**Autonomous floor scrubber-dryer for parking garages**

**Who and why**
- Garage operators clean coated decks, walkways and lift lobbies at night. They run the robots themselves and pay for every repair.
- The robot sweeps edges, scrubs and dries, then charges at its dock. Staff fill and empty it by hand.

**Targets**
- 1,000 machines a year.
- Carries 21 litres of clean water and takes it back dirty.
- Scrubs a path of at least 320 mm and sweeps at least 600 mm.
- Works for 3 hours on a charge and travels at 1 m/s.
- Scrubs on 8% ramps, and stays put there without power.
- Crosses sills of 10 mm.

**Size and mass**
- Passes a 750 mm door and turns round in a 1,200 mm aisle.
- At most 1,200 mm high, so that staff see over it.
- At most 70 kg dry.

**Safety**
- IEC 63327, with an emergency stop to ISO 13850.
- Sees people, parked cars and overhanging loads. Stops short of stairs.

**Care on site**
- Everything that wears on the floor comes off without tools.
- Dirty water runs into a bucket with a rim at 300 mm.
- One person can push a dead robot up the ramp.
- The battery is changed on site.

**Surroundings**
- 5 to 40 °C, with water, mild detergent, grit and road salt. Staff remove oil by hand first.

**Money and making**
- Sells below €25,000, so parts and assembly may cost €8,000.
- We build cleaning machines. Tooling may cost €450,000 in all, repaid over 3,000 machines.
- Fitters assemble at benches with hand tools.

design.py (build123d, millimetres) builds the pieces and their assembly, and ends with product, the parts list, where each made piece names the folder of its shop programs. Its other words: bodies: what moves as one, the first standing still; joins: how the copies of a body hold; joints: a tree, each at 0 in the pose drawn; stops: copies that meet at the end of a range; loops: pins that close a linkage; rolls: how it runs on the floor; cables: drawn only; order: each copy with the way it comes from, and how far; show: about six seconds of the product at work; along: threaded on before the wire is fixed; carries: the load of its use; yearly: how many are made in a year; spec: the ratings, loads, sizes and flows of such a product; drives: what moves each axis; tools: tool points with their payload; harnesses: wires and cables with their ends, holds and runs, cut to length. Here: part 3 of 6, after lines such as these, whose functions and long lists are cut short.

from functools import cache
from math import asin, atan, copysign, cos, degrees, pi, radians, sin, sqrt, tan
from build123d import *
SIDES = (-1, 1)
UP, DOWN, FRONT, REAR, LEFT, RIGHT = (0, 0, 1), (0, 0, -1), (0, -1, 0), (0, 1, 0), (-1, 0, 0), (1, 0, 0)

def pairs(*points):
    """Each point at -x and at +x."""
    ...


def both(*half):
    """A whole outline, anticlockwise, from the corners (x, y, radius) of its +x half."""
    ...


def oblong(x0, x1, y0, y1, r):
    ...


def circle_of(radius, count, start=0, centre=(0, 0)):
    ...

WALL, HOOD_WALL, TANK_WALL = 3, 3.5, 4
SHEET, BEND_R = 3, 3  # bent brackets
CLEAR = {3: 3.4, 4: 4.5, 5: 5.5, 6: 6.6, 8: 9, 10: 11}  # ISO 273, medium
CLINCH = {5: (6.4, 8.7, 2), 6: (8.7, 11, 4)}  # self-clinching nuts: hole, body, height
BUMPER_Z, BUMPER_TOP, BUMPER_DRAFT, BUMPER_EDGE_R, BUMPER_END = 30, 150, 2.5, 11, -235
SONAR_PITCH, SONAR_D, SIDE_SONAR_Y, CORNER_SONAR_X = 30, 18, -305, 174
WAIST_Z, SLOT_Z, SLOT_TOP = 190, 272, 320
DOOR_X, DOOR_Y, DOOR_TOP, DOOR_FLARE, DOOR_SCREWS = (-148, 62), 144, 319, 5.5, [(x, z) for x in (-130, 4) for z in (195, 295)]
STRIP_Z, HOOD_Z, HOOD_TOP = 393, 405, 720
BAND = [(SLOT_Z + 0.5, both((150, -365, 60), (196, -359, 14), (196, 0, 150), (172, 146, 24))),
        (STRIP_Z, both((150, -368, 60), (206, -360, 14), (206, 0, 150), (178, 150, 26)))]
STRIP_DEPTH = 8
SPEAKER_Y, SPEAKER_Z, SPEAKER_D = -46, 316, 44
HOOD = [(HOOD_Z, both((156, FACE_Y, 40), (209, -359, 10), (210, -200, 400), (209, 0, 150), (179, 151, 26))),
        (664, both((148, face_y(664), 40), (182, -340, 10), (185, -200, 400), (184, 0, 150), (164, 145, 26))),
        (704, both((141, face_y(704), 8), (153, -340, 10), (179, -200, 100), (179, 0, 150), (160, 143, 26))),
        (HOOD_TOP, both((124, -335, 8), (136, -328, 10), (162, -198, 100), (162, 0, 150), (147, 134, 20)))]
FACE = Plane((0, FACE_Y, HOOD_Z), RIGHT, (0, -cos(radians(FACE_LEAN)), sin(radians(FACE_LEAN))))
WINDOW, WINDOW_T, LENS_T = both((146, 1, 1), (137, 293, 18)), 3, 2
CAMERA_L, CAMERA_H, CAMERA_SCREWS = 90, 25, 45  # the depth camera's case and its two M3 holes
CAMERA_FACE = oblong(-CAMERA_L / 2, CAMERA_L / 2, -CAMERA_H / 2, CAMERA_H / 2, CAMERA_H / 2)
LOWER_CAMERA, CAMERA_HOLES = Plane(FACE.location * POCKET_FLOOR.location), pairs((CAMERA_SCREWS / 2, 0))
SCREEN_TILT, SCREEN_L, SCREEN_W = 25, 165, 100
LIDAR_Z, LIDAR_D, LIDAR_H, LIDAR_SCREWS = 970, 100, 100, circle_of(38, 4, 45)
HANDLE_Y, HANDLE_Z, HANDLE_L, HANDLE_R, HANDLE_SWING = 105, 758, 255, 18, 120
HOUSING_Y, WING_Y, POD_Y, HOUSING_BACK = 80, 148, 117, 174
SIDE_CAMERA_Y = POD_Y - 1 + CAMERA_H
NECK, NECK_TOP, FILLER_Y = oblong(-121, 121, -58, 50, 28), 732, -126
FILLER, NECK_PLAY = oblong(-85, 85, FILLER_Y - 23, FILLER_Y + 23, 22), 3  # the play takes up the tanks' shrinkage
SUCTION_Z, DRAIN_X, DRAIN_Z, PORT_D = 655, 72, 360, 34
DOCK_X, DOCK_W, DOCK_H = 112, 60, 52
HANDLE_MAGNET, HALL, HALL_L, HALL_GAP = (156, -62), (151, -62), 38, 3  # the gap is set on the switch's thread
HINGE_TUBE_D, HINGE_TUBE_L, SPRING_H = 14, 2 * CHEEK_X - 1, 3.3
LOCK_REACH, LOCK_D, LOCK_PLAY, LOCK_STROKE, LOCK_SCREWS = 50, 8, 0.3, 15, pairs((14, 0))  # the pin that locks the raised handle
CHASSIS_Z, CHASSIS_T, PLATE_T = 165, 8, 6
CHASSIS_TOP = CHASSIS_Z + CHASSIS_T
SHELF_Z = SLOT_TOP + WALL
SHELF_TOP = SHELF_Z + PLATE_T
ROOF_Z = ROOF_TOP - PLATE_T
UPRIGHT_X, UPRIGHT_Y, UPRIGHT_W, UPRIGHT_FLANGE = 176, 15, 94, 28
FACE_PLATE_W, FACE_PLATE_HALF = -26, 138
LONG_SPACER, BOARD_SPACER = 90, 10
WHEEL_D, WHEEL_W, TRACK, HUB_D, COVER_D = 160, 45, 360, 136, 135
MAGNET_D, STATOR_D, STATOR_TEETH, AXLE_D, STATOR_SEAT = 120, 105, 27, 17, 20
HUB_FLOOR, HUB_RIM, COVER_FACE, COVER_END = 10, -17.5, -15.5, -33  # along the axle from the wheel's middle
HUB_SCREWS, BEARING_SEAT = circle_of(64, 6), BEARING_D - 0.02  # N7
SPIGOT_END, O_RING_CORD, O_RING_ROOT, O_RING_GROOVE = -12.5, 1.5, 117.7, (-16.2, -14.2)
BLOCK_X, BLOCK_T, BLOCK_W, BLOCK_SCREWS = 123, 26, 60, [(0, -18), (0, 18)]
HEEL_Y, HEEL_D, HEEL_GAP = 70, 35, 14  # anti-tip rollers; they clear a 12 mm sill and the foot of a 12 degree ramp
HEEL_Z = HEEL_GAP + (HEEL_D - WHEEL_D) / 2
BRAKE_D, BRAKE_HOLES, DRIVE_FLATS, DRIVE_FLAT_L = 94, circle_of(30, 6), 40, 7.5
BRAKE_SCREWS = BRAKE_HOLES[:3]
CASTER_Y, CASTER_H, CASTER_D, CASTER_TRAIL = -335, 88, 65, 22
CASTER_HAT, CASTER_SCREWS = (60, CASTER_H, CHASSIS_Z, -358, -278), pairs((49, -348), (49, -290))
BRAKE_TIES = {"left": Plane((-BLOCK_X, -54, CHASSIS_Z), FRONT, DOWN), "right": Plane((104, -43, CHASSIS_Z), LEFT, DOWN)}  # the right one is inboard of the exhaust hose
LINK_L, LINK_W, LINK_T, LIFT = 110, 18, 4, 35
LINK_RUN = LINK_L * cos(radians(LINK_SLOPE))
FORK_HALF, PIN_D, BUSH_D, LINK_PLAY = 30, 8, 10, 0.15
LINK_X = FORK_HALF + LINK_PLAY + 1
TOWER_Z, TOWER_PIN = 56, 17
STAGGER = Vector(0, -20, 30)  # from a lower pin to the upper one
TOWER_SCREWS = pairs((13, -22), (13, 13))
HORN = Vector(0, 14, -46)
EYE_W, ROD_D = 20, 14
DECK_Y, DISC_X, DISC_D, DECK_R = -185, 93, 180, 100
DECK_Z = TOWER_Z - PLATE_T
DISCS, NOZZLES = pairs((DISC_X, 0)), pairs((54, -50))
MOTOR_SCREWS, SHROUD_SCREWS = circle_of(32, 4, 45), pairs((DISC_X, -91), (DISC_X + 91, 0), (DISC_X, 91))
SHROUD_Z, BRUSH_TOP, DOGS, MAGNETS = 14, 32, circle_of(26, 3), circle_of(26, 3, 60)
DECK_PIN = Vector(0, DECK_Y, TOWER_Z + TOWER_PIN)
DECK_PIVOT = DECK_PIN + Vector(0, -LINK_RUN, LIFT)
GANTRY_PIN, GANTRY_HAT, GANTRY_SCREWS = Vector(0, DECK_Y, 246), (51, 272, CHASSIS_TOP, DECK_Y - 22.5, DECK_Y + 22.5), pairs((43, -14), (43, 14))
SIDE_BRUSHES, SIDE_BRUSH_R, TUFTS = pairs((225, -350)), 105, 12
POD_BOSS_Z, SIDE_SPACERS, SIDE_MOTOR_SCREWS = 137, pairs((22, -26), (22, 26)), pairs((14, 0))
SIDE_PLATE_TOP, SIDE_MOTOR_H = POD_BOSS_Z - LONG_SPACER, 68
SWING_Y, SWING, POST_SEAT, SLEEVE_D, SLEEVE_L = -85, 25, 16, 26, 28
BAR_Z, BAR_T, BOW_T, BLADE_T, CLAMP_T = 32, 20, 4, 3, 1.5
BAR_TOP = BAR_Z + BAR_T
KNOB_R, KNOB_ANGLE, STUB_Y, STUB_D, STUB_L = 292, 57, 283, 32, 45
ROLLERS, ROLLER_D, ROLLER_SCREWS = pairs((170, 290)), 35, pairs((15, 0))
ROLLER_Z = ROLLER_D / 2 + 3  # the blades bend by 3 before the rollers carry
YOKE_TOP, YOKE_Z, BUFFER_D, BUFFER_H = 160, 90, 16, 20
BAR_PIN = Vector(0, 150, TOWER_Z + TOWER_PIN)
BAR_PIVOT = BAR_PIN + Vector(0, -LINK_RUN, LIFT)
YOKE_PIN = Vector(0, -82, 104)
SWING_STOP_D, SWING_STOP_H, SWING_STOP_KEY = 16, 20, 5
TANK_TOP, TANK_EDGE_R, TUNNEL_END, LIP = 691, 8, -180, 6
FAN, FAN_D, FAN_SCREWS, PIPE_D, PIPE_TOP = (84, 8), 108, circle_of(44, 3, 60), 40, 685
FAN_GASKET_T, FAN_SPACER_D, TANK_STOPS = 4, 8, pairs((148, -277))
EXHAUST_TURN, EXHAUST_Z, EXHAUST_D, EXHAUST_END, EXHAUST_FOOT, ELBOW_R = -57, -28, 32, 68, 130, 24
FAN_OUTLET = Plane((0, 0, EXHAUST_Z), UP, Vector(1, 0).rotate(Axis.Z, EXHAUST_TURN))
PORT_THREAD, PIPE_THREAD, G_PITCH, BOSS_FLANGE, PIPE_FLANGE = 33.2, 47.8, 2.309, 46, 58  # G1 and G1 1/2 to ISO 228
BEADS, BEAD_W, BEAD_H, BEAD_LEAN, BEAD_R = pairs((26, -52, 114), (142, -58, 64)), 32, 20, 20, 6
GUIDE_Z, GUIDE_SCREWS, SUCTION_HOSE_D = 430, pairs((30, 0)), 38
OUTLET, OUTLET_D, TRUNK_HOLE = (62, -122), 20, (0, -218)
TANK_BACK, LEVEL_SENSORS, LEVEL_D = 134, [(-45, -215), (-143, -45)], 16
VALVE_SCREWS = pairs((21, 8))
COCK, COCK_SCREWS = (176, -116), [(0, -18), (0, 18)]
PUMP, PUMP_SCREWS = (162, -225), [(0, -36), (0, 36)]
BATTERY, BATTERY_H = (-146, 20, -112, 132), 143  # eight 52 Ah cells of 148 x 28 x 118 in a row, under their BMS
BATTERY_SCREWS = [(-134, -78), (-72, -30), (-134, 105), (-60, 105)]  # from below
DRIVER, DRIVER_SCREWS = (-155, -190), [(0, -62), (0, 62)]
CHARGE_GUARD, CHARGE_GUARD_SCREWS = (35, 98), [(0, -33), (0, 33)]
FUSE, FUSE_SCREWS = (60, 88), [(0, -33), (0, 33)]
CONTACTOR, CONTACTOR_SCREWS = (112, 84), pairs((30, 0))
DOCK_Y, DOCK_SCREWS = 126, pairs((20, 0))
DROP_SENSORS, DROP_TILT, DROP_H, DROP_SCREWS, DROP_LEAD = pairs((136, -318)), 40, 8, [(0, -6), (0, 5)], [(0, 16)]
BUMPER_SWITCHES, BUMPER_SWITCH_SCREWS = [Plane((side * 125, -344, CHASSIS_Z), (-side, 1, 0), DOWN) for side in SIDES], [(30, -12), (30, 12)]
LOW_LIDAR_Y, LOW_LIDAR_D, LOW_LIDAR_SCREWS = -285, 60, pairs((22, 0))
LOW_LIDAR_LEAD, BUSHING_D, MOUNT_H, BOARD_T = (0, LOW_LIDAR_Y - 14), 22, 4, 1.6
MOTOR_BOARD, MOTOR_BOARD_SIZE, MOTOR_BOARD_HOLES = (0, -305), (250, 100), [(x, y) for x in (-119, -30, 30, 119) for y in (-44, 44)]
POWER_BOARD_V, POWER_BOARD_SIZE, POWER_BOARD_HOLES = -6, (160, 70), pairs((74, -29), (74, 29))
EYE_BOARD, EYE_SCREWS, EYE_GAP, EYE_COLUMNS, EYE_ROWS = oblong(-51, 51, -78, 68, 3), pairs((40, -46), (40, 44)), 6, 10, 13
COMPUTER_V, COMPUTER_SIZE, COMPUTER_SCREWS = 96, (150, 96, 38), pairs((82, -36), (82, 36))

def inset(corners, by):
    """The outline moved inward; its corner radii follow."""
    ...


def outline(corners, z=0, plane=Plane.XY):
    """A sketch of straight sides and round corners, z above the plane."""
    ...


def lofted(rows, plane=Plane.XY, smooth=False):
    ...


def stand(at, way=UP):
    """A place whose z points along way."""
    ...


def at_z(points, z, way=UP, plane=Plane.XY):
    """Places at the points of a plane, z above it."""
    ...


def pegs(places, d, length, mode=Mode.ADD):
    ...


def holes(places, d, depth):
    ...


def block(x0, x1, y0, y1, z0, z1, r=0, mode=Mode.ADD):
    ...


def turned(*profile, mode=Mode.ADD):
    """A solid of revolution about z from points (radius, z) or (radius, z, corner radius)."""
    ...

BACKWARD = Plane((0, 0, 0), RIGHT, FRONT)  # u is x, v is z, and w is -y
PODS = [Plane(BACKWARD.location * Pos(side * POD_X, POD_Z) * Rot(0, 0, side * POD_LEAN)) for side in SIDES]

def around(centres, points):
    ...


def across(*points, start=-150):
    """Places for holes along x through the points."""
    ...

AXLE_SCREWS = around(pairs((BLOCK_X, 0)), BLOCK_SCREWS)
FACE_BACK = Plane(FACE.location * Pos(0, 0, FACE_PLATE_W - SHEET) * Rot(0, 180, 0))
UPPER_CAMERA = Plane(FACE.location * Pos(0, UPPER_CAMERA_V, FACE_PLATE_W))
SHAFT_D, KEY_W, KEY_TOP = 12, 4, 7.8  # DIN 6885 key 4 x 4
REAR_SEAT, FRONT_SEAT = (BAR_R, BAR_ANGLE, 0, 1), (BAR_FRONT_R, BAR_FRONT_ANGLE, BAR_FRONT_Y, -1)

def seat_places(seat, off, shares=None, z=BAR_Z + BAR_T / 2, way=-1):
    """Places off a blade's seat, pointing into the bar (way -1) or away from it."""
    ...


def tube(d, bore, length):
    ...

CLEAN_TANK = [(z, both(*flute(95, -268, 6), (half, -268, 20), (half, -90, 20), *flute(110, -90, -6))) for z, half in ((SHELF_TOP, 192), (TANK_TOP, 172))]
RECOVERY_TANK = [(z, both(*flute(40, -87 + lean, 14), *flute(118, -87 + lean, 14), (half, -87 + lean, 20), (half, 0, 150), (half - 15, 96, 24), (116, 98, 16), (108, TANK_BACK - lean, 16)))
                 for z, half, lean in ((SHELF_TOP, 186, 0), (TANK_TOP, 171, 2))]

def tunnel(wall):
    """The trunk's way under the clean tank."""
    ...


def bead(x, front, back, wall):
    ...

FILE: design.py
def tank_form(clean, wall):
    """Outside (wall 0) or room of a tank."""
    rows = CLEAN_TANK if clean else RECOVERY_TANK
    neck = FILLER if clean else NECK
    with BuildPart() as form:
        add(lofted([(z - way * wall, inset(corners, wall)) for (z, corners), way in zip(rows, SIDES)]))
        levels = form.faces().sort_by(Axis.Z)
        fillet(levels[0].edges() + levels[-1].edges(), TANK_EDGE_R - wall)
        extrude(outline(inset(neck, wall), TANK_TOP - wall), NECK_TOP - TANK_TOP, dir=UP)
        shoulder = form.faces().filter_by(Plane.XY).sort_by(Axis.Z)[-2]
        fillet(shoulder.inner_wires()[0].edges(), 4 + wall)
        if clean:
            fillet(form.faces().sort_by(Axis.Z)[-1].edges(), LIP - 1 - wall)
            add(tunnel(wall), mode=Mode.SUBTRACT)
        else:
            add([bead(*place, wall) for place in BEADS], mode=Mode.SUBTRACT)
            fillet(form.faces().sort_by(Axis.Z)[0].inner_wires().edges(), TANK_EDGE_R - wall)
    return form.part


def make_clean_tank():
    """About 21 litres."""
    with BuildPart() as tank:
        add(tank_form(True, 0))
        add(tank_form(True, TANK_WALL), mode=Mode.SUBTRACT)
        extrude(outline(inset(FILLER, LIP), NECK_TOP), TANK_WALL, dir=DOWN, mode=Mode.SUBTRACT)
        holes(at_z([OUTLET], SHELF_TOP), OUTLET_D, TANK_WALL)
        holes(at_z(LEVEL_SENSORS[:1], TANK_TOP, DOWN), LEVEL_D, TANK_WALL)
    return tank.part


PORTS = [(0, SUCTION_Z), (DRAIN_X, DRAIN_Z)]


def make_recovery_tank():
    """24 litres to the brim, 21 when the float shuts."""
    with BuildPart() as tank:
        add(tank_form(False, 0))
        add(tank_form(False, TANK_WALL), mode=Mode.SUBTRACT)
        extrude(outline(inset(NECK, LIP), NECK_TOP), TANK_WALL, dir=DOWN, mode=Mode.SUBTRACT)
        holes(at_z([FAN], SHELF_TOP), PIPE_D + 8, TANK_WALL)
        holes(at_z(LEVEL_SENSORS[1:], TANK_TOP, DOWN), LEVEL_D, TANK_WALL)
        holes(at_z(PORTS, -TANK_BACK - 1, UP, BACKWARD), PORT_D + 4, 10)
    return tank.part


def make_standpipe():
    return tube(PIPE_D, PIPE_D - 4, PIPE_TOP - SHELF_Z)


def make_fan_gasket():
    """Closed-cell foam, squeezed by a quarter down to three spacers."""
    with BuildPart() as gasket:
        add(tube(FAN_D, PIPE_D - 4, FAN_GASKET_T))
        holes(at_z(FAN_SCREWS, 0), FAN_SPACER_D, FAN_GASKET_T)
    return gasket.part


def make_fan_collar():
    """Open-cell foam that quiets the fan, open at its outlet."""
    with BuildPart() as collar:
        with Locations((0, 0, -53)):
            add(tube(FAN_D + 16, FAN_D, 52))
        extrude(outline(centred(70, 50, 0), plane=FAN_OUTLET), FAN_D, dir=FAN_OUTLET.z_dir, mode=Mode.SUBTRACT)
    return collar.part


# ---------------------------------------------------------------- boards
def bare_board(corners, mounts):
    with BuildPart() as board:
        extrude(outline(corners), BOARD_T, dir=UP)
        holes(at_z(mounts, 0), 3.2, BOARD_T)
    return board.part


def centred(width, height, r=3):
    return oblong(-width / 2, width / 2, -height / 2, height / 2, r)


def make_motor_board():
    return bare_board(centred(*MOTOR_BOARD_SIZE), MOTOR_BOARD_HOLES)


def make_power_board():
    return bare_board(centred(*POWER_BOARD_SIZE), POWER_BOARD_HOLES)


def make_eye_board():
    return bare_board(EYE_BOARD, EYE_SCREWS)


# ---------------------------------------------------------------- standard parts
HEADS = {"ISO4762": {3: (5.5, 3), 4: (7, 4), 5: (8.5, 5), 6: (10, 6)}, "ISO7380": {3: (5.7, 1.65), 4: (7.6, 2.2), 5: (9.5, 2.75), 6: (10.5, 3.3)},
         "TAPPING": {2.2: (4.2, 1.8), 3.9: (7.4, 3.2)}}


@cache
def screw(name):
    kind, size = name.split()
    d, length = map(float, size.lstrip("M").split("x"))
    tip = [(0, -length), (0.1 * d, -length), (d / 2, 0.8 * d - length)] if kind == "TAPPING" else [(0, -length), (0.39 * d, -length), (d / 2, 0.11 * d - length)]
    if kind == "ISO10642":
        head = [(d / 2, -0.62 * d), (1.12 * d, 0), (0, 0)]
    else:
        wide, high = HEADS[kind][d]
        crown = [(wide / 2, 0.9 * high), (0.45 * wide, high)] if kind == "ISO4762" else [(wide / 2, 0.3 * high), (0.3 * wide, high)]
        head = [(d / 2, 0), (wide / 2, 0), *crown, (0, high)]
    with BuildPart() as piece:
        turned(*tip, *head)
        with BuildSketch(Plane.XY.offset(head[-1][1])):
            RegularPolygon((0.45 if kind == "ISO4762" else 0.36) * d, 6)
        extrude(amount=-0.35 * d, mode=Mode.SUBTRACT)
    return piece.part


def round_part(*profile):
    with BuildPart() as piece:
        turned(*profile)
    return piece.part


def nut(size, flats, height):
    with BuildPart() as piece:
        with BuildSketch():
            RegularPolygon(flats / 2, 6, major_radius=False)
            Circle(size / 2, mode=Mode.SUBTRACT)
        extrude(amount=height)
    return piece.part


@cache
def spacer(size, length, stud):
    """Hexagon spacer with a stud below and a thread above."""
    with BuildPart() as piece:
        with BuildSketch():
            RegularPolygon({3: 5.5, 4: 7}[size] / 2, 6, major_radius=False)
        extrude(amount=length)
        pegs([Pos(0, 0, -stud)], size, stud)
        holes([stand((0, 0, length), DOWN)], size, 2.5 * size)
    return piece.part


def clinch_nut(size):
    shank, body, height = CLINCH[size]
    return round_part((size / 2, -0.9), (shank / 2, -0.9), (shank / 2, 0), (body / 2, 0), (body / 2, height), (size / 2, height))


def e_clip(groove, outside, t):
    with BuildPart() as piece:
        add(tube(outside, groove, t))
        extrude(outline([(0, -0.42 * groove, 0), (outside, -0.7 * groove, 0), (outside, 0.7 * groove, 0), (0, 0.42 * groove, 0)]), t, dir=UP, mode=Mode.SUBTRACT)
    return piece.part


def make_disc_springs():
    """Three discs in series, as fitted: 500 N, for 2.4 N m on the handle's two friction washers."""
    t, h = 0.8, SPRING_H / 3
    return round_part((5.1, h - t), (9.5, 0), (10, 0), (10, t), (5.6, h), (10, 2 * h - t), (10, 2 * h + t),
                      (5.6, 3 * h), (5.1, 3 * h), (5.1, 3 * h - t), (9.5, 2 * h), (5.1, h + t))


def flanged_bush(bore, d, flange, length, t=1):
    """The flange lies under z = 0."""
    return round_part((bore / 2, -t), (flange / 2, -t), (flange / 2, 0), (d / 2, 0), (d / 2, length), (bore / 2, length))


@cache
def rubber_buffer(height, socket=0):
    """With an M5 stud, and an M5 thread in a bobbin's other end."""
    top = [(2.5, height), (2.5, height - socket), (0, height - socket)] if socket else [(0, height)]
    return round_part((0, -CHASSIS_T), (2.5, -CHASSIS_T), (2.5, 0), (BUFFER_D / 2, 0), (BUFFER_D / 2, height), *top)


def make_swing_stop():
    """A steel pin under 2 mm of urethane, with an M5 stud and a hexagon socket."""
    with BuildPart() as stop:
        pegs([Location()], SWING_STOP_D, SWING_STOP_H)
        pegs([stand((0, 0, 0), DOWN)], 5, CHASSIS_T)
        with BuildSketch(Plane.XY.offset(SWING_STOP_H)):
            RegularPolygon(SWING_STOP_KEY / 2, 6, major_radius=False)
        extrude(amount=-SWING_STOP_KEY, mode=Mode.SUBTRACT)
    return stop.part


# ---------------------------------------------------------------- bought drives
def make_stator():
    """Laminated teeth, their coils, and the board of the Hall sensors and the encoder's head."""
    with BuildPart() as stator:
        with BuildSketch(Plane.XY.offset(-11)):
            Circle(STATOR_D / 2)
            with PolarLocations(STATOR_D / 2, STATOR_TEETH, 180 / STATOR_TEETH):
                Rectangle(32, 2, mode=Mode.SUBTRACT)
        extrude(amount=17)
        with Locations((0, 0, -2.5)):
            with PolarLocations(43.5, STATOR_TEETH):
                Box(13, 6.2, 23)
        holes([Pos(0, 0, -11)], 64, 5)
        block(18, 31, -9, 9, -11.5, -6)
        holes([Pos(0, 0, -11)], STATOR_SEAT, 17)
    return stator.part


def make_magnet_ring():
    with BuildPart() as ring:
        with BuildSketch(Plane.XY.offset(-12)):
            Circle(MAGNET_D / 2 - 0.03)
            Circle(STATOR_D / 2 + 0.6, mode=Mode.SUBTRACT)
            with PolarLocations(STATOR_D / 2 + 1, 30):
                Rectangle(5, 1.2, mode=Mode.SUBTRACT)
        extrude(amount=12 + HUB_FLOOR)
    return ring.part


def make_brake():
    """Coil body, armature with its release lever, and counter plate; z = 0 bears on the axle block."""
    with BuildPart() as brake:
        add(tube(BRAKE_D, 48, 13.9))
        with Locations((0, 0, 18.1)):
            add(tube(BRAKE_D, 48, 1.9))
        pegs(at_z(circle_of(42, 3, 60), 13.9), 8, 4.2)
        block(BRAKE_D / 2 - 4, 80, -6, 6, 5, 8, 3)
        holes(at_z(BRAKE_HOLES, 0), 4, 11)
    return brake.part


def make_brake_disc():
    """Drawn released. It slides on the flats of the hub cover."""
    with BuildPart() as disc:
        with Locations((0, 0, 14)):
            add(tube(74, 44.3, 4))
        for side in SIDES:
            block(*sorted((side * (DRIVE_FLATS / 2 + 0.1), side * 25)), -12, 12, 14, 18)
    return disc.part


def make_o_ring():
    with BuildPart() as ring:
        Torus(MAGNET_D / 2 - O_RING_CORD / 2, O_RING_CORD / 2)
    return ring.part


LOCK_BODY_L, LOCK_FLANGE = 40, 5


def make_lock_body():
    with BuildPart() as body:
        footed_box(16, 16, LOCK_BODY_L, LOCK_SCREWS, 4, 7, LOCK_FLANGE)
        holes([Location()], LOCK_D + 0.1, LOCK_BODY_L)
    return body.part


def make_lock_pin():
    """Its spring sets it in front of the raised handle; the knob pulls it clear."""
    tip, r = -SHEET - 1 - LOCK_STROKE, LOCK_D / 2
    return round_part((0, tip), (r - 1, tip), (r, tip + 1), (r, LOCK_BODY_L), (7, LOCK_BODY_L), (7, LOCK_BODY_L + 12), (12.5, LOCK_BODY_L + 16), (12.5, LOCK_BODY_L + 23, 3), (0, LOCK_BODY_L + 23))


def make_caster_stem():
    return round_part((0, -12), (6, -12), (6, -5), (21, -5), (21, 0), (5, 0), (5, 17), (0, 17))


def make_caster_fork():
    axle = CASTER_D / 2 - CASTER_H
    with BuildPart() as fork:
        extrude(outline([(-18, -12, 0), (CASTER_TRAIL - 5, axle - 9, 7), (CASTER_TRAIL + 10, axle - 9, 7), (18, -12, 0)], plane=Plane.YZ), 15.5, both=True)
        block(-12.6, 12.6, -40, 50, axle - 10, -17, mode=Mode.SUBTRACT)
        pegs([Pos(0, 0, -17)], 48, 11.95)
        holes([Pos(0, 0, -12.05)], 12.1, 8)
        pegs(across((0, CASTER_TRAIL, axle), start=-18), 8, 36)
    return fork.part


def plain_wheel(d, width, bore):
    return round_part((bore / 2, -width / 2), (d / 2, -width / 2, width / 4), (d / 2, width / 2, width / 4), (bore / 2, width / 2))


def make_heel_stud():
    return round_part((0, -12), (4, -12), (4, 0), (8, 0), (8, 1), (5, 1), (5, 13.2), (8, 13.2), (8, 16), (0, 16))


def make_roller_fork():
    axle = ROLLER_Z - BAR_TOP
    with BuildPart() as fork:
        extrude(outline(both((6, axle - 6, 5), (11, -4, 0)), plane=Plane.YZ), 9.5, both=True)
        block(-7.1, 7.1, -20, 20, axle - 7, -4, mode=Mode.SUBTRACT)
        block(-21, 21, -11, 11, -5, 0, 3)
        pegs(across((0, 0, axle), start=-11), 5, 22)
        holes(at_z(ROLLER_SCREWS, 0, DOWN), 4, 5)
    return fork.part


def make_actuator_case():
    with BuildPart() as case:
        extrude(outline(both((9, -9, 9), (9, 12, 0)), plane=Plane.YZ), EYE_W / 2, both=True)
        block(-19, 19, -15, 52, 12, 38, 13)
        pegs([Pos(0, 0, 38)], 22, 84)
        pegs([Pos(0, 35, 38)], 32, 54)
        holes([Pos(0, 0, 52.9)], ROD_D + 0.1, 70)
        holes(across((0, 0, 0)), PIN_D + 0.03, 300)
    return case.part


def make_actuator_rod():
    with BuildPart() as rod:
        pegs([Pos(0, 0, -85)], ROD_D, 85)
        pegs(across((0, 0, 0), start=-8), 17, 16)
        holes(across((0, 0, 0)), PIN_D + 0.03, 300)
    return rod.part


def make_brush_motor():
    with BuildPart() as motor:
        turned((7.55, -4), (18, -4), (18, 0), (38, 0), (38, 42, 4), (32, 42), (32, 128), (33, 128), (33, 150, 4), (0, 150), (0, 30.05), (7.55, 30.05))
        holes(at_z(MOTOR_SCREWS, 0), 5, 12)
    return motor.part


def make_brush_motor_shaft():
    shoulder, end = BRUSH_TOP + 15 - TOWER_Z, BRUSH_TOP - 7.5 - TOWER_Z
    with BuildPart() as shaft:
        turned((0, 30), (7.5, 30), (7.5, shoulder), (SHAFT_D / 2 - 0.01, shoulder), (SHAFT_D / 2 - 0.01, end), (2.5, end), (2.5, end + 12), (0, end + 12))
        block(4, KEY_TOP - 0.2, 0.01 - KEY_W / 2, KEY_W / 2 - 0.01, end + 3, shoulder - 3)
    return shaft.part


def make_disc_brush():
    """A back with a water gutter, over three rings of bristles."""
    back = BRUSH_TOP - 12
    with BuildPart() as brush:
        turned((15.1, back), (84, back), (84, BRUSH_TOP), (70, BRUSH_TOP), (67, BRUSH_TOP - 5), (60, BRUSH_TOP - 5), (57, BRUSH_TOP), (15.1, BRUSH_TOP))
        for inner, outer, flare in ((34, 44, 1), (48, 59, 2), (68, 82, DISC_D / 2 - 82)):
            turned((inner + flare, 0), (outer + flare, 0), (outer, back), (inner, back))
        holes(at_z(circle_of(63.5, 8), back), 6, 8)
        holes(at_z(DOGS, BRUSH_TOP, DOWN), 6.3, 9)
        holes(at_z([(0, 0)], BRUSH_TOP, DOWN), 70, 2)
    return brush.part


def make_brush_ring():
    with BuildPart() as ring:
        add(tube(70, 30.2, 2))
        holes(at_z(DOGS, 0), 6.3, 2)
    return ring.part


def make_side_motor():
    with BuildPart() as motor:
        turned((3.05, -SHEET), (6, -SHEET), (6, 0), (18.5, 0), (18.5, 26), (17.5, 26), (17.5, SIDE_MOTOR_H, 2), (0, SIDE_MOTOR_H), (0, 12.05), (3.05, 12.05))
        holes(at_z(SIDE_MOTOR_SCREWS, 0), 3, 7)
        sockets([(0, 0, SIDE_MOTOR_H)], 6.2, 4.9, 4.5)
    return motor.part


SIDE_SHAFT_Z, SIDE_HUB_Z, SIDE_HUB_TOP = 24, 20, 38


def make_side_motor_shaft():
    end = SIDE_SHAFT_Z - SIDE_PLATE_TOP
    with BuildPart() as shaft:
        turned((0, 12), (3, 12), (3, end), (0, end))
        block(2.5, 4, -3, 3, end, end + 16, mode=Mode.SUBTRACT)
    return shaft.part


def make_side_brush():
    """Its hub clips onto the motor's shaft, and pulls off downward."""
    with BuildPart() as tuft:
        loft([outline(oblong(-wide / 2, wide / 2, z, z + high, 2.4), reach, Plane.YZ) for reach, z, wide, high in ((24, 23, 7, 8), (SIDE_BRUSH_R - 0.5, 0, 19, 6))])
    with BuildPart() as brush:
        turned((0, SIDE_HUB_Z), (28, SIDE_HUB_Z, 2), (28, SIDE_HUB_TOP, 4), (2.98, SIDE_HUB_TOP), (2.98, SIDE_SHAFT_Z), (0, SIDE_SHAFT_Z))
        block(2.53, 4, -3, 3, SIDE_SHAFT_Z, SIDE_HUB_TOP)
        with PolarLocations(0, TUFTS):
            add(tuft.part)
    return brush.part


def make_thumb_screw():
    """For the blades; its flat head swings past the tyres."""
    return round_part((0, -12), (1.6, -12), (2, -11.6), (2, 0), (4, 0), (8, 0.3), (8, 3), (7.5, 3.5), (0, 3.5))


def make_knob():
    with BuildPart() as knob:
        turned((0, -20), (4, -20), (4, 0), (15, 0), (15, 21), (22, 21, 2), (22, 55, 2), (13, 55), (12, 49), (0, 49))
        holes(at_z(circle_of(23.5, 14), 21), 6, 34)
    return knob.part


# ---------------------------------------------------------------- bought water and air parts
FAN_SOCKET = (0, -36, -96)


def make_fan_case():
    """Hangs from z = 0: inlet above, outlet spigot at the side, and below it the motor, which has its own cooling air."""
    with BuildPart() as fan:
        turned((18, 0), (FAN_D / 2, 0), (FAN_D / 2, -50, 4), (30, -50), (30, -58), (39, -58), (39, -78), (36, -78), (36, -116, 6), (0, -116),
               (0, -80.05), (4.05, -80.05), (4.05, -40), (50, -40), (50, -12), (18, -12))
        pegs(at_z([(0, 0)], 50.5, plane=FAN_OUTLET), EXHAUST_D, EXHAUST_END - 50.5)
        holes(at_z([(0, 0)], 46, plane=FAN_OUTLET), EXHAUST_D - 3, EXHAUST_END)
        holes(at_z(FAN_SCREWS, 0, DOWN), 4, 9)
        sockets([stand(FAN_SOCKET, FRONT)], 10.7, 5.7, 6)
    return fan.part


def make_exhaust_hose():
    """Leads the wet air down through the chassis, past the electrics."""
    mouth = FAN_OUTLET.offset(EXHAUST_END)
    with BuildPart() as hose:
        with BuildSketch(mouth) as ring:
            Circle(EXHAUST_D / 2 + 3)
            Circle(EXHAUST_D / 2 - 0.1, mode=Mode.SUBTRACT)
        revolve(axis=Axis(mouth.origin - Vector(0, 0, ELBOW_R), -mouth.y_dir), revolution_arc=90)
        extrude(hose.faces().filter_by(Plane.XY)[0], SLOT_TOP + EXHAUST_Z - ELBOW_R - EXHAUST_FOOT, dir=DOWN)
        extrude(ring.sketch, EXHAUST_END - FAN_D / 2, dir=-mouth.z_dir)
    return hose.part


def hose_clamp(d):
    """A worm-drive clip, drawn tight on a hose of that diameter."""
    with BuildPart() as clip:
        add(tube(d + 1.2, d - 0.4, 9))
        block(-d / 2 - 8, -d / 2, -8, 8, 0, 9, 2)
    return clip.part


def make_fan_impeller():
    with BuildPart() as impeller:
        turned((0, -80), (4, -80), (4, -36), (47, -36), (47, -34), (7, -34), (7, -26), (0, -26))
        with Locations((0, 0, -25)):
            with PolarLocations(31, 9):
                Box(30, 1.2, 18, rotation=(0, 0, 35))
    return impeller.part


FLOAT_X, BALL_D, CAGE_H = -54, 40, 75


def make_float_cage():
    """Sits on the standpipe; the ball rises against its seat. Its closed side is a baffle toward the inlet."""
    with BuildPart() as cage:
        block(FLOAT_X - 25, 25, -25, 25, 0, 30, 25)
        pegs([Pos(0, 0, -20)], PIPE_D + 6, 20)
        pegs([Pos(FLOAT_X, 0, -CAGE_H)], BALL_D + 8, CAGE_H)
        block(FLOAT_X - 22, 22, -22, 22, 3, 27, 22, Mode.SUBTRACT)
        holes([Pos(0, 0, -20)], PIPE_D + 0.1, 20)
        holes([Pos(FLOAT_X, 0, 3 - CAGE_H)], BALL_D + 3, CAGE_H - 3)
        holes(at_z([(0, 0), (FLOAT_X, 0)], 0), 32, 3)
        with Locations((FLOAT_X, 0, -CAGE_H / 2)):
            with PolarLocations(BALL_D / 2 + 2, 3, 210, 180):
                Box(8, 18, CAGE_H - 8, mode=Mode.SUBTRACT)
    return cage.part


def make_float_ball():
    with BuildPart() as ball:
        Sphere(BALL_D / 2)
    return ball.part


ELBOW_RUN, ELBOW_DROP, PORT_IN, RISER_TURN = 26, 60, 9, -20
TAIL_D, TAIL_ROOT, TAIL_END, DRAIN_RISE, CLIP_RISE = 25, 18, 36, 355, 290


def elbow(start, end, way, bore=PORT_D - 6):
    """Along y from start to end, then up (way 1) or down."""
    with BuildPart() as bend:
        with BuildSketch(Plane((0, end, 0), RIGHT, REAR)) as ring:
            Circle(PORT_D / 2)
            Circle(bore / 2, mode=Mode.SUBTRACT)
        revolve(axis=Axis((0, end, way * ELBOW_R), (way * (end - start), 0, 0)), revolution_arc=90)
        extrude(ring.sketch, abs(end - start), dir=(0, start - end, 0))
    return bend.part


def make_suction_elbow():
    with BuildPart() as bend:
        add(elbow(4, ELBOW_RUN, -1))
        with Locations(stand((0, -PORT_IN, 0), REAR)):
            add(tube(PORT_THREAD, PORT_D - 6, PORT_IN + 4))
        with Locations((0, ELBOW_RUN + ELBOW_R, -ELBOW_DROP)):
            add(tube(STUB_D, PORT_D - 6, ELBOW_DROP - ELBOW_R))
    return bend.part


def make_inlet_riser():
    """Throws the dirty water at the tank's roof, away from the float; its lip lies above the level at which the float shuts."""
    with BuildPart() as riser:
        add(elbow(-PORT_IN, -PORT_IN - 4, 1))
        with Locations(stand((0, -PORT_IN, 0), REAR)):
            add(round_part((12.5, -2), (15, -2), (15, 0), (PORT_D / 2 - 3.03, 0), (PORT_D / 2 - 3.03, 12), (12.5, 12)))
    return riser.part


def make_hose_tail():
    with BuildPart() as tail:
        turned((0, -PORT_IN), (PORT_THREAD / 2, -PORT_IN), (PORT_THREAD / 2, 4), (TAIL_D / 2, 4), (TAIL_D / 2, TAIL_END - 4), (TAIL_D / 2 + 0.6, TAIL_END - 4), (TAIL_D / 2 - 0.5, TAIL_END), (0, TAIL_END))
        with BuildSketch(Plane.XY.offset(4)):
            RegularPolygon(15, 6, major_radius=False)
        extrude(amount=TAIL_ROOT - 4)
        holes([Pos(0, 0, -PORT_IN)], TAIL_D - 4, PORT_IN + TAIL_END)
    return tail.part


def make_drain_hose():
    """Parked with its cap above the highest water level."""
    ribs, cap = [point for z in range(44, CLIP_RISE - 20, 8) for point in ((14, z), (16.5, z + 4))], DRAIN_RISE - 18
    with BuildPart() as hose:
        add(elbow(TAIL_ROOT, TAIL_END, 1, TAIL_D))
        with Locations((0, TAIL_END + ELBOW_R, 0)):
            add(round_part((TAIL_D / 2, ELBOW_R), (17, ELBOW_R), (17, 40), *ribs, (15, CLIP_RISE - 14), (15, cap), (18, cap), (18, DRAIN_RISE), (0, DRAIN_RISE),
                           (0, DRAIN_RISE - 4), (TAIL_D / 2, DRAIN_RISE - 4)))
    return hose.part


def tank_back(z):
    return TANK_BACK - 2 * (z - SHELF_TOP) / (TANK_TOP - SHELF_TOP)


def hood_back(z):
    (z0, low), (z1, high) = HOOD[:2]
    return low[4][1] + (high[4][1] - low[4][1]) * (z - z0) / (z1 - z0)


TANK_PORTS = [(x, tank_back(z - BOSS_FLANGE / 2), z) for x, z in PORTS]
SUCTION_Y, DRAIN_Y = TANK_PORTS[0][1] + ELBOW_RUN + ELBOW_R, TANK_PORTS[1][1] + TAIL_END + ELBOW_R


def make_hose_guide():
    """Keeps the suction hose off the drain as the squeegee swings."""
    centre = [stand((0, -10, SUCTION_Y - hood_back(GUIDE_Z)), REAR)]
    with BuildPart() as guide:
        footed_box(24, 20, 20, GUIDE_SCREWS, 4, 2)
        pegs(centre, SUCTION_HOSE_D + 8, 20)
        holes(centre, SUCTION_HOSE_D + 2, 20)
    return guide.part


def make_hose_clip():
    foot = [(hood_back(DRAIN_Z + CLIP_RISE + z) - DRAIN_Y, z, 0) for z in (10, -10)]
    with BuildPart() as clip:
        extrude(outline([*foot, (-10, -10, 0), (-10, 10, 0)], plane=Plane.YZ), 12, both=True)
        pegs([Pos(0, 0, -10)], 36, 20)
        holes([Pos(0, 0, -10)], 30, 20)
        block(-15, 15, 0, 20, -10, 10, mode=Mode.SUBTRACT)
    return clip.part


VALVE_H, VALVE_FEED, VALVE_DRAIN, OUTLET_L, COCK_INLET = 62, (25, -5, 48), (25, -5, 18), 16, (-18, 0, 18)


def footed_box(width, depth, height, screws, size, r=4, foot=3):
    """The case of a bought unit, on a foot with two or four holes."""
    xs, ys = zip(*screws)
    block(-width / 2, width / 2, -depth / 2, depth / 2, 0, height, r)
    block(min(xs) - 6, max(xs) + 6, min(ys) - 6, max(ys) + 6, 0, foot, 3)
    holes(at_z(screws, 0), CLEAR[size], foot)


def make_water_valve():
    """The lower side port is always open to the inlet, for the drain cock."""
    ports = [stand(at, LEFT) for at in (VALVE_FEED, VALVE_DRAIN)]
    with BuildPart() as valve:
        footed_box(30, 34, VALVE_H, VALVE_SCREWS, 4)
        pegs(ports, 14, 10)
        holes([Pos(0, 0, 14)], 7, VALVE_H)
        holes(ports, 7, 25)
    return valve.part


def make_drain_cock():
    """Empties the clean tank; its key hangs under the chassis."""
    with BuildPart() as cock:
        footed_box(20, 22, 28, COCK_SCREWS, 4)
        turned((0, 0), (9, 0), (9, -48), (6, -48), (6, -58), (0, -58))
        pegs([stand(COCK_INLET, RIGHT)], 14, 9)
        for side in SIDES:
            block(5, 10, *sorted((side * 1.5, side * 10)), -48, -28, mode=Mode.SUBTRACT)
        holes([stand(COCK_INLET, RIGHT)], 7, 18)
        holes([Pos(0, 0, -58)], 7, 16)
    return cock.part


def make_strainer():
    """Plugs into the outlet from inside the clean tank, and is drawn out through the filler by its stem."""
    top = NECK_TOP - SHELF_TOP - TANK_WALL - 5
    with BuildPart() as strainer:
        turned((4, -10), (5.5, -10), (6.02, -9), (6.02, 0), (11, 0), (11, 70), (3, 76), (3, top - 8), (8, top - 5), (8, top), (0, top), (0, 68), (9, 68), (9, 2), (4, 2))
        with Locations((0, 0, 34)):
            with PolarLocations(10, 4):
                Box(6, 10, 62, mode=Mode.SUBTRACT)
    return strainer.part


def make_tank_outlet():
    top = TANK_WALL + 1
    return round_part((4, -OUTLET_L), (9, -OUTLET_L), (9, -4), (15, -4), (15, 0), (OUTLET_D / 2, 0), (OUTLET_D / 2, top), (6, top), (6, top - 11), (4, top - 11))


PUMP_H, PUMP_INLET, PUMP_OUTLETS = 42, (-10, 29, 32), [(-20, -7, 32), (-20, -20, 32)]


def make_pump():
    with BuildPart() as pump:
        footed_box(40, 58, PUMP_H, PUMP_SCREWS, 4, 2)
        ports = [stand(at, LEFT) for at in PUMP_OUTLETS] + [stand(PUMP_INLET, REAR)]
        pegs(ports, 10, 6)
        holes(ports, 4, 6)
    return pump.part

def make_nozzle():
    return round_part((1.5, -PLATE_T - 4), (2.3, -PLATE_T - 4), (2.3, -PLATE_T), (3, -PLATE_T), (3, 0), (6, 0), (6, 16), (1.5, 16))


# ---------------------------------------------------------------- bought electrics
def sockets(places, width, height, depth, tongue=False):
    with Locations(*places):
        Box(width, height, 2 * depth, mode=Mode.SUBTRACT)
        if tongue:
            Box(0.65 * width, 1.8, depth, align=(Align.CENTER, Align.CENTER, Align.MAX))


def make_tie_mount():
    with BuildPart() as base:
        block(-9.5, 9.5, -9.5, 9.5, 0, 1.4, 2)
        block(-4, 4, -3, 3, 1.4, MOUNT_H)
        block(-2, 2, -3, 3, 1.4, MOUNT_H - 1.2, mode=Mode.SUBTRACT)
    return base.part


BATTERY_PORTS = {name: Vector(BATTERY[1], y, CHASSIS_TOP + z) for name, y, z in (("main", 88, 105), ("charge", 116, 105), ("logic", 118, 50), ("switch", 118, 130))}


def make_battery():
    x0, x1, y0, y1 = BATTERY
    with BuildPart() as pack:
        block(x0, x1, y0, y1, CHASSIS_TOP, CHASSIS_TOP + BATTERY_H, 5)
        fillet(pack.faces().sort_by(Axis.Z)[-1].edges(), 4)
        block(x0 + 45, x1 - 45, y0 + 75, y1 - 75, CHASSIS_TOP + BATTERY_H - 14, CHASSIS_TOP + BATTERY_H, 8, Mode.SUBTRACT)
        block(x0 + 45, x1 - 45, y0 + 90, y1 - 90, CHASSIS_TOP + BATTERY_H - 4, CHASSIS_TOP + BATTERY_H)
        holes(at_z(BATTERY_SCREWS, CHASSIS_TOP), 6, 10)
        holes(at_z(DOOR_SCREWS, -y1, UP, BACKWARD), 4, 8)
        for name, size in (("main", (16, 8.7, 6)), ("charge", (16, 8.7, 6)), ("logic", (10, 10, 6)), ("switch", (7.8, 6.2, 5))):
            sockets([Plane(BATTERY_PORTS[name], REAR, RIGHT)], *size, True)
    return pack.part


# Sockets of the wheel driver: place, plug, size of the mouth.
DRIVER_W, DRIVER_H, DRIVER_PORTS = 34, 44, {
    "left phases": ((0, 48), "MR30", (12.2, 6, 6)), "left sensors": ((0, 24), "JST PH 7", (16.3, 5, 4.5)), "left brake": ((0, 36), "JST XH 2", (7.8, 6.2, 5)),
    "right phases": ((0, 12), "MR30", (12.2, 6, 6)), "right sensors": ((0, -12), "JST PH 7", (16.3, 5, 4.5)), "right brake": ((0, 0), "JST XH 2", (7.8, 6.2, 5)),
    "bus": ((0, -34), "JST XH 4", (12.8, 6.2, 5)), "power": ((0, -48), "XT30", (10.7, 5.7, 6))}


def make_wheel_driver():
    with BuildPart() as driver:
        footed_box(DRIVER_W, 112, DRIVER_H, DRIVER_SCREWS, 4)
        for at, _, size in DRIVER_PORTS.values():
            sockets(at_z([at], DRIVER_H), *size)
    return driver.part


CHARGE_GUARD_H = 18


def make_charge_guard():
    """Lets current into the battery only, so that the dock contacts are dead off the dock."""
    with BuildPart() as guard:
        footed_box(20, 54, CHARGE_GUARD_H, CHARGE_GUARD_SCREWS, 4)
    return guard.part


FUSE_H, FUSE_STUDS, CONTACTOR_H, CONTACTOR_STUDS = 20, [(0, 15), (0, -15)], 44, pairs((12, 0))


def make_fuse_holder():
    with BuildPart() as holder:
        footed_box(22, 52, FUSE_H, FUSE_SCREWS, 4)
        block(-6, 6, -7, 7, FUSE_H, FUSE_H + 6, 1)
        pegs(at_z(FUSE_STUDS, FUSE_H), 5, 9)
    return holder.part


def make_contactor():
    with BuildPart() as contactor:
        footed_box(46, 38, CONTACTOR_H, CONTACTOR_SCREWS, 4, 12)
        block(-1, 1, -14, 14, CONTACTOR_H, CONTACTOR_H + 10)
        pegs(at_z(CONTACTOR_STUDS, CONTACTOR_H), 5, 9)
    return contactor.part


DOCK_NOSE, DOCK_CONTACT = 24, (18, 26, 4.5)
DOCK_CONTACTS = [stand((side * 15, DOCK_NOSE - DOCK_CONTACT[2] - 1, WAIST_Z + 17 - CHASSIS_TOP), REAR) for side in SIDES]


def make_dock_block():
    with BuildPart() as dock:
        block(-DOCK_W / 2, DOCK_W / 2, -10, 12, 0, DOCK_H - 1, 2)
        block(-DOCK_W / 2, DOCK_W / 2, 0, DOCK_NOSE, WAIST_Z - CHASSIS_TOP, DOCK_H - 1, 2)
        holes(at_z(DOCK_SCREWS, 0), 5, 10)
        add([place * slab(*DOCK_CONTACT[:2], 6) for place in DOCK_CONTACTS], mode=Mode.SUBTRACT)
    return dock.part


def slab(width, depth, height, r=2):
    with BuildPart() as piece:
        extrude(outline(centred(width, depth, r)), height, dir=UP)
    return piece.part


def make_level_sensor():
    """Its rubber bung has a barb under the tank's wall."""
    r = LEVEL_D / 2 + 0.4
    return round_part((0, -9), (r - 1, -9), (r + 0.6, -TANK_WALL - 0.5), (r, -TANK_WALL - 0.5), (r, 0), (12, 0), (12, 10, 2), (0, 10))


def make_drop_sensor():
    """Hangs from z = 0, and looks out of its slanted nose."""
    nose = DROP_H * tan(radians(DROP_TILT))
    eyes = Plane((0, nose / 2 - 18, -DROP_H / 2), RIGHT, Vector(REAR).rotate(Axis.X, DROP_TILT))
    with BuildPart() as sensor:
        extrude(outline([(-18, 0, 0), (nose - 18, -DROP_H, 0), (20, -DROP_H, 2), (20, 0, 0)], plane=Plane.YZ), 9, both=True)
        holes(at_z(pairs((4, 0)), 0, plane=eyes), 5, 1)
        holes(at_z(DROP_SCREWS, 0, DOWN), CLEAR[3], DROP_H)
    return sensor.part


PLUNGER = stand((0.3, 0, CHASSIS_Z - BUMPER_TOP + WALL / 2), RIGHT)


def make_bumper_switch():
    with BuildPart() as switch:
        block(12, 42, -6, 6, 0, 23, 2)
        block(24, 36, -17, 17, 0, 2, 3)
        holes(at_z(BUMPER_SWITCH_SCREWS, 0), CLEAR[3], 2)
        holes([PLUNGER], 7.1, 34)
    return switch.part


def make_switch_plunger():
    with BuildPart() as plunger:
        pegs([PLUNGER], 7, 24)
    return plunger.part


SONAR_DEPTH = 11
SONAR_SOCKET, SPEAKER_SOCKET, SCREEN_SOCKET = (-SONAR_PITCH / 2, 3.5, -SONAR_DEPTH), (0, -5, -14), (-36, -25, -9)


def make_sonar_pair():
    centres = pairs((SONAR_PITCH / 2, 0))
    with BuildPart() as sonar:
        extrude(outline(centred(SONAR_PITCH + 26, 24, 12)), 1.2, dir=UP)
        pegs(at_z(centres, 0, DOWN), SONAR_D, SONAR_DEPTH)
        holes(at_z(centres, 0.2), SONAR_D - 0.5, 1)
        pegs(at_z(centres, 0), SONAR_D - 3, 1.6)
        sockets([SONAR_SOCKET], 8.2, 4.9, 4.5)
    return sonar.part


def make_corner_sonar():
    return round_part((0, -SONAR_DEPTH), (SONAR_D / 2, -SONAR_DEPTH), (SONAR_D / 2, 0), (11, 0), (10.5, 1.6), (8, 1.6), (8, 0.6), (0, 0.6))


def make_speaker():
    with BuildPart() as speaker:
        turned((0, -14), (14, -14), (SPEAKER_D / 2, -6), (SPEAKER_D / 2, 0), (27, 0), (26, 2.5), (22, 2.5), (21, 1.5), (0, 1.5))
        holes(at_z([(0, 0), *circle_of(8, 6), *circle_of(16, 12)], 0.5), 4, 1)
        sockets([SPEAKER_SOCKET], 6.2, 4.9, 4.5)
    return speaker.part


def make_camera_case():
    with BuildPart() as camera:
        extrude(outline(CAMERA_FACE), CAMERA_H, dir=UP)
        extrude(outline(inset(CAMERA_FACE, 3), CAMERA_H), 1.5, dir=DOWN, mode=Mode.SUBTRACT)
        holes(at_z(CAMERA_HOLES, 0), 3, 5)
        sockets([(0, 0, 0)], 12.4, 6.9, 6.5)  # USB-C
    return camera.part


def make_camera_glass():
    with BuildPart() as glass:
        extrude(outline(inset(CAMERA_FACE, 3), CAMERA_H), 1.5, dir=DOWN)
        holes(at_z([(x, 0) for x in (-32, -17, 3, 32)], CAMERA_H, DOWN), 8, 0.4)
    return glass.part


LIDAR_CAP = 14


def make_top_lidar():
    with BuildPart() as lidar:
        pegs([Location()], LIDAR_D, LIDAR_H - LIDAR_CAP)
        holes(at_z(LIDAR_SCREWS, 0), 4, 8)
    return lidar.part


def make_top_lidar_cap():
    return round_part((0, 0), (LIDAR_D / 2, 0), (LIDAR_D / 2, LIDAR_CAP, 4), (0, LIDAR_CAP))


def make_planar_lidar():
    with BuildPart() as lidar:
        turned((0, 0), (LOW_LIDAR_D / 2, 0), (LOW_LIDAR_D / 2, -16), (27, -17), (25, -46, 4), (0, -46))
        holes(at_z(LOW_LIDAR_SCREWS, 0, DOWN), 4, 8)
    return lidar.part


def make_light_strip():
    with BuildPart() as strip:
        extrude(outline(inset(BAND[1][1], 0.5), STRIP_Z), HOOD_Z - STRIP_Z, dir=UP)
        extrude(outline(inset(BAND[1][1], STRIP_DEPTH), STRIP_Z), HOOD_Z - STRIP_Z, dir=UP, mode=Mode.SUBTRACT)
    return strip.part


def make_touchscreen():
    with BuildPart() as screen:
        extrude(outline(centred(SCREEN_L, SCREEN_W, 6)), 1.5, dir=UP)
        extrude(outline(centred(SCREEN_L - 16, SCREEN_W - 20)), 9, dir=DOWN)
        sockets([SCREEN_SOCKET], 12.4, 6.9, 6.5)
    return screen.part


COMPUTER_PORTS = {"right": -60, "upper": -12, "screen": -36, "lower": 12, "lidar": 36, "left": 60}
PORT_HEIGHT, SIDE_PORT_V = 24, -8


def make_computer():
    """Sealed and fanless; its base lies on the face plate."""
    width, height, depth = COMPUTER_SIZE
    with BuildPart() as box:
        footed_box(width, height, depth, COMPUTER_SCREWS, 3)
        sockets(at_z([(x, 0) for x in range(-60, 61, 10)], depth), 5, height - 30, 5)
        for name, x in COMPUTER_PORTS.items():
            sockets([stand((x, height / 2, PORT_HEIGHT), REAR)], *((14, 13.5, 6) if name == "lidar" else (16.5, 8.5, 6)), True)
        for side, size in zip(SIDES, ((7.4, 7.4, 6), (16.5, 8.5, 6))):
            sockets([Plane((side * width / 2, SIDE_PORT_V, PORT_HEIGHT), REAR, (side, 0, 0))], *size, True)
    return box.part


def make_stop_button():
    return round_part((0, -24), (10, -24), (10, -12), (11, -12), (11, 1.5), (15, 1.5), (15, 5), (9, 5), (9, 9), (17, 9), (17, 19, 6), (0, 19))


def make_stop_guard():
    """It ends below the mushroom, which a palm strikes and fingers twist free."""
    return round_part((11.15, 0), (20, 0), (21, 4), (19, 4), (18.5, 1.5), (11.15, 1.5))


def make_main_switch():
    return round_part((0, -24), (10, -24), (10, -12), (11, -12), (11, 0), (12.5, 0), (12, 2), (9, 2), (9, 1.2), (0, 1.2))


# ---------------------------------------------------------------- places
WHEELS = [Plane((side * TRACK / 2, 0, WHEEL_D / 2), DOWN, (side, 0, 0)).location for side in SIDES]
BLOCKS = at_z(pairs((BLOCK_X, 0)), WHEEL_D / 2)
HEELS = [stand((side * (BLOCK_X + BLOCK_T / 2), HEEL_Y, WHEEL_D / 2 + HEEL_Z), (side, 0, 0)) for side in SIDES]
BRAKES = [Plane((side * (BLOCK_X + BLOCK_T / 2), 0, WHEEL_D / 2), REAR, (side, 0, 0)).location for side in SIDES]
CASTER, DECK, SWING_AXIS, HANDLE = Pos(0, CASTER_Y, CASTER_H), Pos(0, DECK_Y, 0), Pos(0, SWING_Y, 0), Pos(0, HANDLE_Y, HANDLE_Z)
CASTER_AXLE = Vector(0, CASTER_Y + CASTER_TRAIL, CASTER_D / 2)
DISC_CENTRES, ROLLER_CENTRES = around([(0, DECK_Y)], DISCS), around([(0, SWING_Y)], ROLLERS)
HORN_PIN = BAR_PIVOT + HORN
LINK_PINS = [DECK_PIVOT, DECK_PIN, DECK_PIVOT + STAGGER, DECK_PIN + STAGGER, BAR_PIVOT + STAGGER, BAR_PIN + STAGGER, BAR_PIVOT, BAR_PIN]
PINS = [*LINK_PINS, HORN_PIN, GANTRY_PIN, YOKE_PIN]
ACTUATORS = [(GANTRY_PIN, DECK_PIN), (YOKE_PIN, HORN_PIN)]
ACTUATOR_CASES, ACTUATOR_RODS = ([Plane(ends[k], LEFT, ends[1] - ends[0]).location for ends in ACTUATORS] for k in (0, 1))
CAMERAS = [UPPER_CAMERA.location, LOWER_CAMERA.location, *(pod.location * Pos(0, 0, -SIDE_CAMERA_Y) * Rot(0, 0, 90) for pod in PODS)]
EYE_BOARD_W = -WINDOW_T - LENS_T - EYE_GAP - BOARD_T
POWER_BOARD, COMPUTER = FACE_BACK.location * Pos(0, POWER_BOARD_V, BOARD_SPACER), FACE_BACK.location * Pos(0, COMPUTER_V, 0)
HANDLE_SWITCH = stand((*HALL, HANDLE_Z - HANDLE_R - HALL_GAP), DOWN)


def behind(u, v, depth):
    """A point behind the face plate."""
    return FACE.from_local_coords((u, v, FACE_PLATE_W - SHEET - depth))


# Each tie mount's x lies along its bundle.
TIE_MOUNTS = {"across": Plane((33, -92, CHASSIS_TOP), FRONT, UP), "pack": Plane((36, 20, CHASSIS_TOP), FRONT, UP),
              "upright": Plane((UPRIGHT_X - SHEET, 0, 235), FRONT, LEFT), "shelf": Plane((0, -262, SHELF_TOP), FRONT, UP),
              "lidar low": Plane(behind(-127, 34, 0), FACE.y_dir, -FACE.z_dir), "pump": Plane((PUMP[0], PUMP[1] + 10, CHASSIS_TOP + PUMP_H), FRONT, UP),
              "driver": Plane((-72, -124, CHASSIS_TOP), LEFT, UP), "sounder": Plane((DRIVER[0] - DRIVER_W / 2, DRIVER[1] - 30, CHASSIS_TOP + 32), FRONT, LEFT)}
for hand, side in zip(("left", "right"), SIDES):
    TIE_MOUNTS |= {f"{hand} axle": Plane((side * (BLOCK_X - BLOCK_T / 2), 0, 122), UP, (-side, 0, 0)), f"{hand} gantry": Plane((side * FORK_HALF, DECK_Y, 215), FRONT, (side, 0, 0)),
                   f"{hand} brake": BRAKE_TIES[hand],
                   f"{hand} rear": Plane((side * 78, 70, ROOF_Z), (side, 0, 0), DOWN), f"{hand} middle": Plane((side * 104, -122, ROOF_Z), FRONT, DOWN),
                   f"{hand} front": Plane((side * 100, -248, ROOF_Z), FRONT, DOWN), f"{hand} tab": Plane((side * 52, HOUSING_BACK - SHEET, 749), (-side, 0, 0), FRONT),
                   **{f"{hand} {name}": Plane(behind(side * 100, v, 0), -FACE.y_dir, -FACE.z_dir) for name, v in (("high", 236), ("halfway", 146), ("low", 58))}}


def on_wheels(*offsets):
    return [wheel * Pos(0, 0, z) for wheel in WHEELS for z in offsets]


def beside(points, x, way=1):
    """Places on both sides of points in the middle plane, pointing outward (way 1) or inward."""
    return [stand(Vector(point) + Vector(side * x, 0, 0), (side * way, 0, 0)) for point in points for side in SIDES]


def links_from(*pivots):
    return [Plane(pivot + Vector(x, 0, 0), (0, LINK_RUN, -LIFT), RIGHT).location for pivot in pivots for x in (-LINK_X - LINK_T, LINK_X)]


def on_chassis(centre, screws, foot=3):
    return at_z(around([centre], screws), CHASSIS_TOP + foot)


# Each screw's place is under its head, pointing the way it comes from. Machine screws and studs have a pre-applied thread lock, except those turned by hand.
SCREWS = {
    "Hub screw": ("ISO7380 M4x12", [wheel * place for wheel in WHEELS for place in at_z(HUB_SCREWS, -WHEEL_W / 2, DOWN)]),
    "Axle block screw": ("ISO10642 M8x20", at_z(AXLE_SCREWS, CHASSIS_TOP)),
    "Swing post screw": ("ISO10642 M8x20", at_z([(0, SWING_Y)], CHASSIS_TOP)),
    "Brake screw": ("ISO4762 M4x35", [stand((side * (BLOCK_X - BLOCK_T / 2), y, WHEEL_D / 2 + z), (-side, 0, 0)) for side in SIDES for y, z in BRAKE_SCREWS]),
    "Caster bracket screw": ("ISO4762 M6x10", at_z(CASTER_SCREWS, CHASSIS_Z - SHEET, DOWN)),
    "Gantry screw": ("ISO7380 M5x10", on_chassis((0, DECK_Y), GANTRY_SCREWS)),
    "Tower screw": ("ISO7380 M5x8", at_z(around([(0, DECK_Y)], TOWER_SCREWS), TOWER_Z + SHEET)),
    "Bow screw": ("ISO7380 M5x16", at_z(around([(0, BAR_PIN.Y)], TOWER_SCREWS), TOWER_Z + SHEET)),
    "Brush motor screw": ("ISO7380 M5x16", at_z(around(DISC_CENTRES, MOTOR_SCREWS), DECK_Z, DOWN)),
    "Brush hub screw": ("ISO7380 M5x12", at_z(DISC_CENTRES, BRUSH_TOP - 10, DOWN)),
    "Shroud screw": ("ISO7380 M4x8", at_z(around([(0, DECK_Y)], SHROUD_SCREWS), DECK_Z - WALL, DOWN)),
    "Roller screw": ("ISO7380 M4x8", at_z(around(ROLLER_CENTRES, ROLLER_SCREWS), TOWER_Z)),
    "Blade screw": ("DIN653 M4x12", [SWING_AXIS * place for seat in (REAR_SEAT, FRONT_SEAT) for place in seat_places(seat, BLADE_T + CLAMP_T, way=1)]),
    "Side motor screw": ("ISO7380 M3x8", at_z(around(SIDE_BRUSHES, SIDE_MOTOR_SCREWS), SIDE_PLATE_TOP - SHEET, DOWN)),
